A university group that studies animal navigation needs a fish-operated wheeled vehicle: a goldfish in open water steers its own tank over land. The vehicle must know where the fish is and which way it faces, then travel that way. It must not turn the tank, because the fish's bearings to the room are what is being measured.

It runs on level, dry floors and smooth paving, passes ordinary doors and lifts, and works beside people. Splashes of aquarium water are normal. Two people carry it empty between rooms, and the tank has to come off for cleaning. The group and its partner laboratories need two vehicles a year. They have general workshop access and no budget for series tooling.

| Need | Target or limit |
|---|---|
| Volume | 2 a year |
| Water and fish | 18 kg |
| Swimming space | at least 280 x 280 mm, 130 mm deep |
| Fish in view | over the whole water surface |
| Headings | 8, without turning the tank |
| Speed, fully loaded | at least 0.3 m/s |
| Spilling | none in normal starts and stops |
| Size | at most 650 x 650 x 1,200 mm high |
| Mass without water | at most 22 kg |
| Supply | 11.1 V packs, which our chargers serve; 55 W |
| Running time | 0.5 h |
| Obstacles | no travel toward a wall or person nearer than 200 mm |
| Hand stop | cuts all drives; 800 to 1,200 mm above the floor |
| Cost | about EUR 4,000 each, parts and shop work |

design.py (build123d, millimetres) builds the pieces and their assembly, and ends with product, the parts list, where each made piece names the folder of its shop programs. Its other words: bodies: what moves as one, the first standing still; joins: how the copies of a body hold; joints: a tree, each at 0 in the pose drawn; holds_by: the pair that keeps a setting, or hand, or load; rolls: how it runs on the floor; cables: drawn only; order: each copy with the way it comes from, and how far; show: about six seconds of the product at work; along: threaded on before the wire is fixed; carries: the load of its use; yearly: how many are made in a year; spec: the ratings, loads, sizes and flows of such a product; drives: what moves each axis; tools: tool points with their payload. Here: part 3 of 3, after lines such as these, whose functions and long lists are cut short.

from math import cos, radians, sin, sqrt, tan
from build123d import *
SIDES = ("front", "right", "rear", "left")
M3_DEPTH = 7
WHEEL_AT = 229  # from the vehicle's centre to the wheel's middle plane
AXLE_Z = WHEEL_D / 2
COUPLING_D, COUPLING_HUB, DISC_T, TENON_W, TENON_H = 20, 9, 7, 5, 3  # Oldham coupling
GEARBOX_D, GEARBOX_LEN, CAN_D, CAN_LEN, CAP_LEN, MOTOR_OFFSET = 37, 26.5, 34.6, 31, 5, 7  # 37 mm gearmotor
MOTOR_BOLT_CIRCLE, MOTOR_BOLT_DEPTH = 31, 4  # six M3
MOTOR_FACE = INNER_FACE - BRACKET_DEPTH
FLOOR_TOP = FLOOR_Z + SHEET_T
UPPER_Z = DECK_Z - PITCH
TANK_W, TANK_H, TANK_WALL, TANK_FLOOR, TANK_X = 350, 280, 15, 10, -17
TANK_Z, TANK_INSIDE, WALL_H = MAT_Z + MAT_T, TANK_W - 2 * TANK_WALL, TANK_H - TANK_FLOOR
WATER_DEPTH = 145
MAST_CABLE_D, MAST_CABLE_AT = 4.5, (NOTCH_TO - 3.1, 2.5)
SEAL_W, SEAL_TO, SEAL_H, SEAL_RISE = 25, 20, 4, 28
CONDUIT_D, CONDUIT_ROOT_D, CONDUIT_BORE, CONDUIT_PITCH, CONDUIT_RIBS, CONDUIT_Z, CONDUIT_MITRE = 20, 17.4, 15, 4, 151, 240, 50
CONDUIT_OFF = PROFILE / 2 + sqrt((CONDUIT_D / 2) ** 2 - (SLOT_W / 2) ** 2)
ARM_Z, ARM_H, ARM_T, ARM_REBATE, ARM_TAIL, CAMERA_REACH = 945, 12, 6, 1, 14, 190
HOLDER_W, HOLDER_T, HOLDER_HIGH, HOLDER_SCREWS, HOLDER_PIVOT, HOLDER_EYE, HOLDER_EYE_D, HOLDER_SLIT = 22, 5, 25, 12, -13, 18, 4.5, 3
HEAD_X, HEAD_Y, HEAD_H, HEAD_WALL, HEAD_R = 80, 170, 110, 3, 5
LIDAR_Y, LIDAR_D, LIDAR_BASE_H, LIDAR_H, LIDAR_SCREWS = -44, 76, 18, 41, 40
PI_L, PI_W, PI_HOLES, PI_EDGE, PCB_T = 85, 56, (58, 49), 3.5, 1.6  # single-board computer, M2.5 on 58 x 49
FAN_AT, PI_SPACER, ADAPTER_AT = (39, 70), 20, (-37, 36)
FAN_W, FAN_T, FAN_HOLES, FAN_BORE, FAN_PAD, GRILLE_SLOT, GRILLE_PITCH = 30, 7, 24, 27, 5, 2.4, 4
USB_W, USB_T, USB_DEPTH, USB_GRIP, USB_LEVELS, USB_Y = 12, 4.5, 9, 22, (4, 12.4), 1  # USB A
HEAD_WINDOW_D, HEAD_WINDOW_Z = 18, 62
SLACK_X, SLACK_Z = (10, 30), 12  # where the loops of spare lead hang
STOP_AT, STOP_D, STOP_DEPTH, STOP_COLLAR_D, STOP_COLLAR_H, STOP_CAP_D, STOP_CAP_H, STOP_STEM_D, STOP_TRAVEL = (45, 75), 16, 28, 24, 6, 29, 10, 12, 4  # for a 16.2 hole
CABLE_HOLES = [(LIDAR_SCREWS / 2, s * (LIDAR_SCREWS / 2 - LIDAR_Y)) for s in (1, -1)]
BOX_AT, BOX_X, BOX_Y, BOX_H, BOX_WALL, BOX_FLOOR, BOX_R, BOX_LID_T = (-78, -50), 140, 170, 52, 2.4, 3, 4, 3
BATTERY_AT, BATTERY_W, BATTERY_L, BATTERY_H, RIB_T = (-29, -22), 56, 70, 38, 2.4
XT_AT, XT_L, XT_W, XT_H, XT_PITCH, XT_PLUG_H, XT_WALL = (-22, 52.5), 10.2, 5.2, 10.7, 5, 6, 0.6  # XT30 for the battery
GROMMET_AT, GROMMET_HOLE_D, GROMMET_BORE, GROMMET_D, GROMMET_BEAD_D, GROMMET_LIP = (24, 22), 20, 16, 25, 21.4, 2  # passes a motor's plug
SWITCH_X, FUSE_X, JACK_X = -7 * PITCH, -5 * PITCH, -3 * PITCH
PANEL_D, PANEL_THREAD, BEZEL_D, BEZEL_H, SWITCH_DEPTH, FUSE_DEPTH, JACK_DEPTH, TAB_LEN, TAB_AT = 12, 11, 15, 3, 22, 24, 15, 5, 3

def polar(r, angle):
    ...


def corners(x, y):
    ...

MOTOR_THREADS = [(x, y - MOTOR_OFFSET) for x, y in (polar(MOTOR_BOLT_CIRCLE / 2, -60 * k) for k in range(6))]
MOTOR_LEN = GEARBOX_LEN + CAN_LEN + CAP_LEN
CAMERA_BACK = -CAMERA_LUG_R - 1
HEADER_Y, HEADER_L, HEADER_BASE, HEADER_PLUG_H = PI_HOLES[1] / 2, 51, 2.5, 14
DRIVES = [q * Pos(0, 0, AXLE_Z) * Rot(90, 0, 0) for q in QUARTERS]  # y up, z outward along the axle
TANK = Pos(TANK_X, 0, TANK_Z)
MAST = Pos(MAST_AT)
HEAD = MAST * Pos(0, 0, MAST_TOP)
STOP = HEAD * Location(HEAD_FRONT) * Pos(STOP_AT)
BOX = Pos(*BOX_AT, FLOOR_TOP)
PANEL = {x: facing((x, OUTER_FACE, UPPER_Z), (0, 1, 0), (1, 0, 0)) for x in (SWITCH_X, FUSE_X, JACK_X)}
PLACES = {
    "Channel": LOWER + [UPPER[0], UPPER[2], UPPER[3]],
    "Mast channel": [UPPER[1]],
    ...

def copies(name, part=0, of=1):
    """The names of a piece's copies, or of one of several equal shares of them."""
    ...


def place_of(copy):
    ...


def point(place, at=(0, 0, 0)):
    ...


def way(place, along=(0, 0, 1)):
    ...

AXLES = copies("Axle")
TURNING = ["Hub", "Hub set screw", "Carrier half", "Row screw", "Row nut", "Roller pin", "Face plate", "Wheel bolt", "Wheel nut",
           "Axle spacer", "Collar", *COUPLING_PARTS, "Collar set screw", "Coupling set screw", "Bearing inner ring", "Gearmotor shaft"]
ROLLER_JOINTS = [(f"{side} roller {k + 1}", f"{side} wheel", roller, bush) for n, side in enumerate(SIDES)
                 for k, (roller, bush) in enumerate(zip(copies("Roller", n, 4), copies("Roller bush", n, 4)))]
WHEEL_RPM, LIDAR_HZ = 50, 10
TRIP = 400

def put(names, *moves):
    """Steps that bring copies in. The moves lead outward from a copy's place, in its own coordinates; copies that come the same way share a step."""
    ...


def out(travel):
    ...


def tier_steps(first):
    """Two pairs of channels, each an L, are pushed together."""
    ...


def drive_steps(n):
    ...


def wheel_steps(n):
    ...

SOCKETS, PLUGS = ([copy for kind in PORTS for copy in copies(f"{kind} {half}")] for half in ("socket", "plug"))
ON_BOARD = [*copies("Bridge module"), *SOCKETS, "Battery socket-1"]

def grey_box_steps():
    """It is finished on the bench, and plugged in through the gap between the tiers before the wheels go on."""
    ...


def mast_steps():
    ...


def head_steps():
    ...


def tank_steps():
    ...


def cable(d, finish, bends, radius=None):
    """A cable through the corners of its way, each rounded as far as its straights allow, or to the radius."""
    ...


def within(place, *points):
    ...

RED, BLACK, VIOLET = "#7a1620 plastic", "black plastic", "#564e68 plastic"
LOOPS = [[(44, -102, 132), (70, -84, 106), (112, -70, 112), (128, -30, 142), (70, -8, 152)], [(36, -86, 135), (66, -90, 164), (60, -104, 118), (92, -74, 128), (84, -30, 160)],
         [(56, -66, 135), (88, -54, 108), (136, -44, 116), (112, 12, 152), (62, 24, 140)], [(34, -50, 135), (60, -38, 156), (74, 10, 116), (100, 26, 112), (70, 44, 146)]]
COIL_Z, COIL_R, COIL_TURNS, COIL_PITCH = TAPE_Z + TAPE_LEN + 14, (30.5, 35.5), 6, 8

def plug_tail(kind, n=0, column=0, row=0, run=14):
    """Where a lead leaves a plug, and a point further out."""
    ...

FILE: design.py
def motor_lead(n, pole):
    """From its plug across the bay, and down through the floor to the motor's end cap."""
    a, b = polar(4.5, 90 * n - 90 + 22.5 * pole)
    bay = [(p[0] + 1.5 * pole, p[1] + a, p[2] + b) for p in LOOPS[n]]
    drop = [(GROMMET_AT[0] + a, GROMMET_AT[1] + b, z) for z in (FLOOR_TOP + 36, AXLE_Z + 4)]
    cap = within(DRIVES[n], *((pole, -MOTOR_OFFSET, MOTOR_FACE - MOTOR_LEN - run) for run in (24, 0)))
    return cable(1.8, RED if pole > 0 else BLACK, plug_tail("Motor", n, pole) + bay + drop + cap, 12)


def mast_cable(n):
    """From the stop button or the computer's header, round the mast in a coil, down the conduit, through a drip loop and up to its plug."""
    s, r, middle, (inner, y) = 1 - 2 * n, COIL_R[n], CONDUIT_OFF / 2, MAST_CABLE_AT
    hole, header_z, header_x = CABLE_HOLES[n], FAN_AT[1] - HEADER_Y, HEAD_WALL + PI_SPACER + PCB_T + HEADER_BASE + HEADER_PLUG_H - HEAD_X / 2
    stop_x = HEAD_X / 2 - STOP_DEPTH + TAB_LEN / 2
    head = [[(stop_x, STOP_AT[0], STOP_AT[1] - TAB_AT), (stop_x, STOP_AT[0], 50), (*hole, 24)], [(header_x, 24, header_z), (22, 24, header_z), (*hole, 24)]][n]
    turn = [(middle - r, s * r), (middle - r, -s * r), (middle + r, -s * r), (middle + r, s * r)]
    coil = [(*turn[k % 4], COIL_Z + k * COIL_PITCH / 4) for k in range(4 * COIL_TURNS - 1)]
    outer, low, round_mast = CONDUIT_OFF - 2, FLOOR_TOP + 10 - 7 * n, 34 - 6 * n
    mast = [(*hole, ARM_Z + 5), (middle + r - 4, hole[1], coil[-1][2] - 6), *reversed(coil), (outer, s * r, COIL_Z), (outer, s * y, COIL_Z),
            (outer, s * y, CONDUIT_Z + 6), (inner, s * y, TANK_Z + SEAL_RISE + 4), (inner, s * y, low), (inner, round_mast, low), (-30, round_mast - 10, low + 6), (-90, 4 - 14 * n, 128)]
    plug = plug_tail(("Stop", "Command")[n], run=36)
    return cable(MAST_CABLE_D, VIOLET, within(HEAD, *head) + within(MAST, *mast) + plug[::-1], r)

def supply_leads():
    """The battery's two leads, and the harness from the board to fuse, switch and charging socket, which rises into the channel from below."""
    x, y, plug = BATTERY_AT[0] + 16, BATTERY_AT[1] + BATTERY_L / 2, point(BOX.inverse() * PLACES["Battery plug"][0], out(XT_PLUG_H))
    ways = [(finish, within(BOX, (x - 2 * s, y, 24), (x - 2 * s, plug[1] + s * XT_PITCH / 2, 24), *((at, plug[1] + s * XT_PITCH / 2, BOX_H - 8) for at in (x + 8, plug[0])),
                            (plug[0], plug[1] + s * XT_PITCH / 2, plug[2]))) for finish, s in ((RED, 1), (BLACK, -1))]

    def rise(x, depth, side, back, low):
        tab = point(PANEL[x], (side * TAB_AT, 0, back - depth - TAB_LEN))
        return [(tab[0], tab[1], UPPER_Z - low), tab]

    for k, (finish, column, row, unit) in enumerate(((RED, 1, 1, (FUSE_X, FUSE_DEPTH, 1)), (RED, -1, 1, (SWITCH_X, SWITCH_DEPTH, -1)), (BLACK, -1, -1, (JACK_X, JACK_DEPTH, 1)))):
        start, end = plug_tail("Panel", 0, column, row, 7 + 2.5 * k), rise(*unit, 1, 44)
        ways.append((finish, [*start, (start[1][0], 60 + 4 * k, start[1][2]), (end[0][0], 130, 108), *end]))
    ways += [(RED, rise(FUSE_X, FUSE_DEPTH, -1, back, low)[::-1] + rise(*unit, 1, low)) for back, low, unit in ((1, 12, (SWITCH_X, SWITCH_DEPTH, 1)), (4, 15, (JACK_X, JACK_DEPTH, -1)))]
    return [cable(2.2, finish, bends) for finish, bends in ways]


def head_leads():
    """The stop button's and the lidar's leads hang in loops, so that the lid comes out with its boards while they are plugged in."""
    usb = [point(HEAD.inverse() * plug, out(USB_GRIP)) for plug in PLACES["USB plug"]]
    power, header = point(HEAD.inverse() * PLACES["Power plug"][0], (0, 13, 3.25)), point(HEAD.inverse() * PLACES["Header plug"][0], (-23, 0, HEADER_PLUG_H))
    adapter = [(HEAD_WALL + PI_SPACER + 8 - HEAD_X / 2, ADAPTER_AT[0] + s * 13, ADAPTER_AT[1]) for s in (1, -1)]
    eye, arm_top, z = ARM_Z + HOLDER_EYE, ARM_Z + ARM_H / 2 + 2, HEAD_WINDOW_Z
    camera = within(MAST, (-CAMERA_REACH, -12, ARM_Z + HOLDER_PIVOT + CAMERA_BACK), (-CAMERA_REACH, -12, eye), (-CAMERA_REACH, 36, eye), (-160, 32, eye - 4), (-130, 12, arm_top),
                    (-55, 12, arm_top), (-25, 22, arm_top), (55, 22, ARM_Z - 4), (92, 10, ARM_Z + 34))
    camera += within(HEAD, (80, -4, z + 2), (18, -4, z + 2), (14, -60, usb[0][2]), (usb[0][0], -60, usb[0][2]), usb[0])
    bank = within(HEAD, usb[2], (usb[2][0] + 16, *usb[2][1:]), (100, -45, 5), (74, 3, 14), (66, 3, z + 3), (18, 3, z + 3), (20, *power[1:]), power)
    lidar = within(HEAD, (27, LIDAR_Y + 27, HEAD_H + 8), (50, 0, HEAD_H + 8), (54, 0, z - 5), (SLACK_X[0], 0, z - 5), (SLACK_X[0], 10, SLACK_Z),
                   (SLACK_X[0], adapter[0][1], SLACK_Z), (SLACK_X[0], *adapter[0][1:]), adapter[0])
    link = within(HEAD, adapter[1], (4, *adapter[1][1:]), (6, -72, 52), (usb[1][0], -68, usb[1][2] + 4), usb[1])
    fan_x = HEAD_WALL + FAN_PAD + FAN_T / 2 - HEAD_X / 2
    fan = [within(HEAD, (fan_x, FAN_AT[0] + FAN_W / 2, 64 + s), (fan_x, 77, 64 + s), (10, 77, 60 + s), (10, header[1], header[2] + s), (*header[:2], header[2] + s)) for s in (1, -1)]
    tab_x, tab_z, near, far = HEAD_X / 2 - STOP_DEPTH, STOP_AT[1] + TAB_AT, header[0] + 6, SLACK_X[1]
    loop = [(tab_x, tab_z), (near, tab_z), (near, z), (far, z), (far, SLACK_Z), (near, SLACK_Z), (near, header[2]), (header[0], header[2])]
    stop = [within(HEAD, *((x, STOP_AT[0] + s * TAB_AT, height) for x, height in loop)) for s in (1, -1)]
    return [*(cable(1, BLACK, lead) for lead in stop), cable(3.5, BLACK, camera), cable(3.5, BLACK, bank, 24), cable(3, BLACK, lidar), cable(3, BLACK, link), cable(1, RED, fan[0]), cable(1, BLACK, fan[1])]


# ---------------------------------------------------------------- the product
def made(name, material, finish, **more):
    return {name: {"folder": name.lower().replace(" ", "_"), "material": material, "finish": finish, **more}}


def bought(what, *names, **more):
    return {name: {"bought": what, **more} for name in names}


def stainless(what, *names):
    return bought(what, *names, finish="stainless steel")


def thread(d, pitch, start, end, male=False):
    return {"male": male, "d": d, "pitch": pitch, "from": list(start), "to": list(end)}


MACHINED, EXTRUDED, SHEET = "aluminium 6061-T6", "aluminium 6063-T6", "aluminium 5052-H32"
STAINLESS, HARDENABLE = "stainless steel 303", "stainless steel 420"
MOTOR = "DC gear motor 37 mm, brushed, 12 V 12 W, 100:1, 50 rpm, 1 N m rated, 3 N m at stall, with leads"
OLDHAM = "Oldham coupling 20 x 25, bores 6 and 8, 5 N m, for 1 mm and 2 degrees out of line"
STOP_UNIT = "emergency stop button 16 mm, latching, twist to release, two break contacts 30 V 1 A"
PORT_NAMES = {"Motor": "Micro-Fit 3.0 1 x 2, 5 A", "Command": "Micro-Fit 3.0 2 x 5", "Stop": "Micro-Fit 3.0 2 x 2", "Panel": "Mini-Fit Jr 2 x 2, 13 A"}
PANEL_NECK = [thread(PANEL_D, 1, (0, 0, 0), (0, 0, -PANEL_THREAD), male=True)]
LIDAR = "scanning lidar 360 degrees, 12 m, 10 turns a second, 5 V 2.5 W, with its motor"

product = {
    "name": "Fish operated vehicle",
    "yearly": 2,
    "pieces": {
        **made("Channel", EXTRUDED, "aluminium"),
        **made("Mast channel", EXTRUDED, "aluminium"),
        **made("Corner connector", MACHINED, "aluminium"),
        **made("Standoff", MACHINED, "aluminium"),
        **made("Post", EXTRUDED, "aluminium"),
        **made("Mast", EXTRUDED, "aluminium"),
        **made("Post bush", MACHINED, "aluminium"),
        **made("Equipment floor", "ABS", "#1c1c26 plastic"),
        **made("Deck", "ABS", "#1c1c26 plastic"),
        **made("Deck mat", "rubber EPDM", "#d9d2c0 rubber"),
        **made("Motor bracket", SHEET, "aluminium"),
        **made("Bearing block", MACHINED, "aluminium"),
        **made("Bearing sleeve", MACHINED, "aluminium"),
        **made("Axle", HARDENABLE, "stainless steel"),
        **made("Collar", STAINLESS, "stainless steel"),
        **made("Axle spacer", "acetal (POM)", "black plastic"),
        **made("Hub", MACHINED, "#4a4a52 anodised aluminium"),
        **made("Carrier half", "PA12", "black plastic"),
        **made("Face plate", SHEET, "#6b625c anodised aluminium"),
        **made("Roller", "rubber PU", "#3a3c44 rubber"),  # turned from polyurethane rod
        **made("Roller bush", "brass C360", "brass"),
        **made("Tank floor", "acrylic", "clear"),
        **made("Long wall", "acrylic", "clear"),
        **made("Short wall", "acrylic", "clear"),
        **made("Lid rest", "acrylic", "clear"),
        **made("Mast angle", EXTRUDED, "aluminium"),
        **made("Camera arm", MACHINED, "aluminium"),
        **made("Camera holder", "PETG", "#2a2a2c plastic"),
        **made("Computer box", "PA12", "#1e1f21 plastic"),
        **made("Computer lid", "PA12", "#1e1f21 plastic"),
        **made("Bank clip", "PETG", "#e8733a plastic"),
        **made("Foam pad", "foam", "black rubber"),
        **made("Grey box", "PA12", "#85888f plastic"),
        **made("Grey lid", "PA12", "#85888f plastic"),
        **made("Battery strap", SHEET, "aluminium"),
        **made("Driver board", "FR4", "green plastic"),
        **bought(MOTOR, "Gearmotor", finish="steel", material="steel", grams=188, threads=[thread(3, 0.5, (x, y, 0), (x, y, -MOTOR_BOLT_DEPTH)) for x, y in MOTOR_THREADS]),
        **bought(MOTOR, "Gearmotor shaft", finish="steel", material="steel", grams=7),
        **bought("BEARING 608", "Bearing outer ring", "Bearing inner ring", finish="steel"),
        **{name: {"bought": OLDHAM, "finish": "aluminium", "material": MACHINED, "grams": 7, "threads": [thread(5, 0.8, (0, COUPLING_D / 2, COUPLING_HUB / 2), (0, 2, COUPLING_HUB / 2))]}
           for name in ("Coupling", "Coupling motor hub")},
        **bought(OLDHAM, "Coupling disc", finish="black plastic", material="acetal (POM)", grams=2.3),
        **bought(LIDAR, "Lidar base", finish="#26272b plastic", material="ABS", grams=120, threads=[thread(3, 0.5, (x, y, 0), (x, y, M3_DEPTH)) for x, y in corners(LIDAR_SCREWS, LIDAR_SCREWS)]),
        **bought(LIDAR, "Lidar rotor", finish="#26272b plastic", material="ABS", grams=70),
        **bought("lidar USB adapter board 5 V", "Lidar adapter", finish="black plastic", material="FR4", grams=6),
        **bought("single-board computer 85 x 56, four USB, wireless, 5 V 4 W", "Computer", finish="green plastic", material="FR4", grams=45),
        **bought("fan 30 x 30 x 7, 5 V 0.5 W", "Fan", finish="black plastic", material="PBT-GF30", grams=7),
        **bought("USB webcam 1280 x 960, 60 degrees across the diagonal, 5 V 1 W", "Webcam", finish="#2a2a2c plastic", material="ABS", grams=50),
        **bought("Li-ion power bank 3S 11.1 V 2.6 Ah, 12.6 V charging socket, 5 V 12 W out by USB, with protection and thermistor", "Power bank", finish="#22302c plastic", material="PC-ABS", grams=220),
        **bought("USB A plug, moulded on its lead", "USB plug", finish="black plastic", material="PVC", grams=5),
        **bought("micro USB plug, angled, moulded on its lead", "Power plug", finish="black plastic", material="PVC", grams=2),
        **bought("crimp plug 2 x 20, 2.54 pitch", "Header plug", finish="black plastic", material="PA6", grams=4),
        **bought("Li-ion battery pack 3S2P 11.1 V 5.2 Ah, 15 A, with protection board, thermistor and leads", "Battery", finish="blue plastic", material="PVC", grams=310),
        **bought("H-bridge module DRV8874 with current limit, 4.5 to 37 V, 2.1 A, 6 A peak, 2 x 7 pins", "Bridge module", finish="green plastic", material="FR4", grams=1.8),
        **bought("XT30 plug, 15 A", "Battery plug", finish="yellow plastic", material="PA6", grams=1),
        **bought("XT30 socket for a board, 15 A", "Battery socket", finish="yellow plastic", material="PA6", grams=1),
        **{f"{kind} socket": {"bought": f"right-angle socket for a board, {name}", "finish": "black plastic", "material": "PA6", "grams": 1.5} for kind, name in PORT_NAMES.items()},
        **{f"{kind} plug": {"bought": f"latching crimp plug, {name}", "finish": "black plastic", "material": "PA6", "grams": 1} for kind, name in PORT_NAMES.items()},
        **bought(STOP_UNIT, "Stop button", finish="yellow plastic", material="PA6", grams=14, threads=[thread(STOP_D, 1, (0, 0, 0), (0, 0, -13), male=True)]),
        **bought(STOP_UNIT, "Stop cap", finish="#c0281e plastic", material="PA6", grams=6),
        **bought("latching push switch 12 mm, 24 V 10 A, IP67", "Power switch", finish="stainless steel", material="stainless steel 304", grams=10, threads=PANEL_NECK),
        **bought("panel fuse holder 5 x 20 with fuse T 6.3 A", "Fuse holder", finish="black plastic", material="PA6", grams=6, threads=PANEL_NECK),
        **bought("panel DC socket 5.5 x 2.1, M12, insulated, 5 A", "Charging socket", finish="black plastic", material="PA6", grams=5, threads=PANEL_NECK),
        **bought("splash cap for a DC socket", "Socket cap", finish="black rubber", material="silicone", grams=0.6),
        **bought("rubber grommet 20 x 16 for a 5 panel", "Floor grommet", finish="black rubber", material="rubber EPDM", grams=2),
        **bought("polyurethane sealant, from the tube", "Mast seal", finish="white rubber", material="rubber", grams=4),
        **bought("corrugated conduit 20, cut to length", "Conduit", finish="white plastic", material="PP", grams=33),
        **bought("cable tie 4.6 x 200", "Cable tie", finish="white plastic", material="PA6", grams=1),
        **bought("adhesive tape, wound on in ten layers", "Tape wrap", finish="white plastic", material="PVC", grams=20),
        **bought("adhesive tape, wound on in two layers", "Lower tape wrap", finish="#d5e0ee plastic", material="PVC", grams=2.4),
        **bought("slot nut M4 for slot 6", "Slot nut", finish="zinc steel", material="steel", grams=2.7, threads=[thread(4, 0.7, (0, 0, -0.6), (0, 0, -5.6))]),
        **bought("hexagon spacer M2.5 x 20, tapped through", "Hex spacer", finish="brass", material="brass C360", grams=2.8, threads=[thread(2.5, 0.45, (0, 0, 0), (0, 0, PI_SPACER))]),
        **stainless("ISO2338 3x28", "Roller pin"),
        # Set screws, wheel bolts, row screws and the frame's screws that run in metal threads are set with medium threadlocker.
        **stainless("ISO7380 M3x6", "Motor screw"),
        **stainless("ISO7380 M3x8", "Connector screw", "Corner screw", "Standoff screw", "Block screw", "Lidar screw"),
        **stainless("ISO7380 M3x10", "Bracket screw", "Holder screw"),
        **stainless("ISO7380 M3x20", "Hinge screw"),
        **stainless("ISO7380 M4x10", "Angle screw", "Arm screw"),
        **stainless("ISO7380 M4x12", "Box screw"),
        **stainless("ISO7380 M5x16", "Post screw"),
        **stainless("ISO7380 M5x20", "Head screw"),
        **stainless("ISO7380 M5x40", "Wheel bolt"),
        **stainless("ISO10642 M3x10", "Row screw", "Clip screw"),
        **stainless("ISO10642 M3x12", "Deck screw"),
        **stainless("ISO4762 M3x12", "Tank peg"),
        **stainless("ISO4026 M4x5", "Collar set screw"),
        **stainless("ISO4026 M5x6", "Coupling set screw"),
        **stainless("ISO4026 M5x10", "Hub set screw"),
        **stainless("ISO7045 M2.5x8", "Spacer screw", "Computer screw"),
        **stainless("TAPPING 2.9x9.5", "Lid screw", "Boss screw"),
        **stainless("TAPPING 2.9x13", "Fan screw"),
        **stainless("ISO4032 M3", "Row nut"),
        **stainless("ISO4032 M5", "Wheel nut"),
        **stainless("ISO10511 M3", "Deck nut", "Bracket nut", "Hinge nut", "Clip nut"),
        **bought("INSERT M4x8", "Box insert", finish="brass"),
        **stainless("ISO4035 M12x1", "Panel nut"),
        **stainless("ISO4035 M16x1", "Stop nut"),
        **stainless("ISO7089 M5", "Head washer"),
        **bought("aquarium water, 14.8 litres, a liquid that is poured", "Water", finish="clear", material="water", grams=14800, prop=True),
        **bought("goldfish", "Goldfish", finish="#f07814 plastic", grams=45, prop=True),
    },
    "bodies": {
        "chassis": ["Channel-1"],
        **{f"{side} wheel": [AXLES[n], *(copy for name in TURNING for copy in copies(name, n, 4))] for n, side in enumerate(SIDES)},
        **{name: [roller, bush] for name, wheel, roller, bush in ROLLER_JOINTS},
        "lidar": ["Lidar rotor-1"],
        "stop": ["Stop cap-1"],
    },
    "joins": [
        *([roller, bush, "press"] for name, wheel, roller, bush in ROLLER_JOINTS),
        *([ring, f"Bearing block-{n + 1}", "press"] for n in range(4) for ring in copies("Bearing outer ring", n, 4)),
        ["Deck mat-1", "Deck-1", "rests"],
        ["Tank floor-1", "Deck mat-1", "rests"],
        *([wall, "Tank floor-1", "glue"] for wall in copies("Long wall") + copies("Short wall")),
        *([long, short, "glue"] for long in copies("Long wall") for short in copies("Short wall")),
        *([rest, wall, "glue"] for n in range(2) for wall in copies("Long wall", n, 2) for rest in copies("Lid rest", n, 2)),
        ["Water-1", "Tank floor-1", "rests"],
        *([tie, held, "tie"] for tie in copies("Cable tie") for held in ("Mast-1", "Conduit-1")),
        *([tape, "Mast-1", "glue"] for tape in ("Tape wrap-1", "Lower tape wrap-1")),
        *(["Mast seal-1", held, "glue"] for held in ("Mast-1", "Deck mat-1")),
        ["Foam pad-1", "Computer box-1", "glue"],
        ["Foam pad-2", "Grey box-1", "glue"],
        *(["Power bank-1", clip, "rests"] for clip in copies("Bank clip")),
        *([insert, "Grey box-1", "press"] for insert in copies("Box insert")),  # knurled and melted in
        # Plugs are held by their sockets' springs, and pull out by hand
        *([plug, "Computer-1", "press"] for plug in ("USB plug-1", "USB plug-2", "Power plug-1", "Header plug-1")),
        ["USB plug-3", "Power bank-1", "press"],
        ["Battery plug-1", "Battery socket-1", "press"],
        ["Socket cap-1", "Charging socket-1", "press"],
        *([plug, socket, "snap"] for plug, socket in zip(PLUGS, SOCKETS)),
        *([part, "Driver board-1", "solder"] for part in ON_BOARD),
        ["Floor grommet-1", "Equipment floor-1", "snap"],
    ],
    "joints": [
        *({"name": f"{side} wheel", "type": "hinge", "on": "chassis", "moves": f"{side} wheel", "at": point(drive, out(WHEEL_AT)), "axis": way(drive)} for side, drive in zip(SIDES, DRIVES)),
        *({"name": name, "type": "hinge", "on": wheel, "moves": name, "at": point(place_of(roller)), "axis": way(place_of(roller))} for name, wheel, roller, bush in ROLLER_JOINTS),
        {"name": "lidar", "type": "hinge", "on": "chassis", "moves": "lidar", "at": point(HEAD, (0, LIDAR_Y, HEAD_H + LIDAR_BASE_H)), "axis": [0, 0, 1]},
        {"name": "stop", "type": "slide", "on": "chassis", "moves": "stop", "at": point(STOP), "axis": way(STOP, out(-1)), "range": [0, STOP_TRAVEL], "holds_by": ["Stop cap-1", "Stop button-1"]},
    ],
    # The bridges limit a motor to 2.4 A, which gives the peak.
    "drives": [
        *({"joint": f"{side} wheel", "by": [f"Gearmotor-{n + 1}", f"Gearmotor shaft-{n + 1}"], "rated": 1, "peak": 2.4, "speed": 6 * WHEEL_RPM} for n, side in enumerate(SIDES)),
        {"joint": "lidar", "by": ["Lidar base-1", "Lidar rotor-1"], "rated": 0.01, "peak": 0.02, "speed": 360 * LIDAR_HZ},
    ],
    "tools": [{"on": "Tank floor-1", "at": point(TANK, out(TANK_FLOOR + WATER_DEPTH / 2)), "payload_kg": 18}],
    "rolls": {"along": [1, -1, 0], "wheels": [[f"{side} wheel", *copies("Roller", n, 4)] for n, side in enumerate(SIDES)]},
    # Drive rail: 11.1 V, 4 A running and 9.5 A with all motors stalled, from the pack (cut-out at 15 A) by its XT30 to the board, out by the panel harness (1 mm2) through
    #   the 6.3 A slow fuse and the power switch, and back to the stop relay. Behind that, each motor has a bridge module, a resettable fuse that opens after some seconds of stall,
    #   a socket, and a red and a black lead. A 12.6 V charger feeds the pack through socket and fuse.
    # Stop: the relay's coil is fed through the button's first contact, by a two-core cable down the mast, and through a watchdog that lets go 0.5 s after the computer's
    #   heartbeat ends. Either cuts all four drives, and the relay's rest contact puts the brake resistor across the bridges' supply. The second contact tells the computer, which then holds its heartbeat back until it is started again.
    # Logic rail: 5 V, 1.6 A, from the power bank by its USB lead to the computer, which feeds the webcam (USB), the lidar and its motor (USB, through the adapter) and the fan (header).
    # Commands: a ten-core cable with four PWM lines, four direction lines, heartbeat and ground, from the computer's header to the board. Unplugged, the relay drops.
    # The two mast cables are threaded with their contacts crimped on, which then click into the plugs. The panel harness and the stop button's leads are soldered and sleeved.
    "cables": [*(motor_lead(n, pole) for n in range(4) for pole in (1, -1)), mast_cable(0), mast_cable(1), *supply_leads(), *head_leads()],
    "order": [
        *tier_steps(0),
        *(step for n in range(4) for step in drive_steps(n)),
        *put(["Equipment floor-1"], out(20)),
        *put(["Floor grommet-1"], out(15)),
        *mast_steps(),
        *head_steps(),
        *grey_box_steps(),
        *(step for n in range(4) for step in wheel_steps(n)),
        *tank_steps(),
    ],
    "show": [
        {"move": {"roll": TRIP, "lidar": 720}, "seconds": 1.6},
        {"move": {"roll": -TRIP, "lidar": 2160}, "seconds": 3},
        {"move": {"roll": 0, "lidar": 2880}, "seconds": 1.6},
    ],
    "carries": [{"on": ["Tank floor-1"], "newtons": 180}],
    "spec": {"grams": 16700, "size": [522, 498, 1120], "volts": 11.1, "watts": 55, "run_hours": 0.5},
}
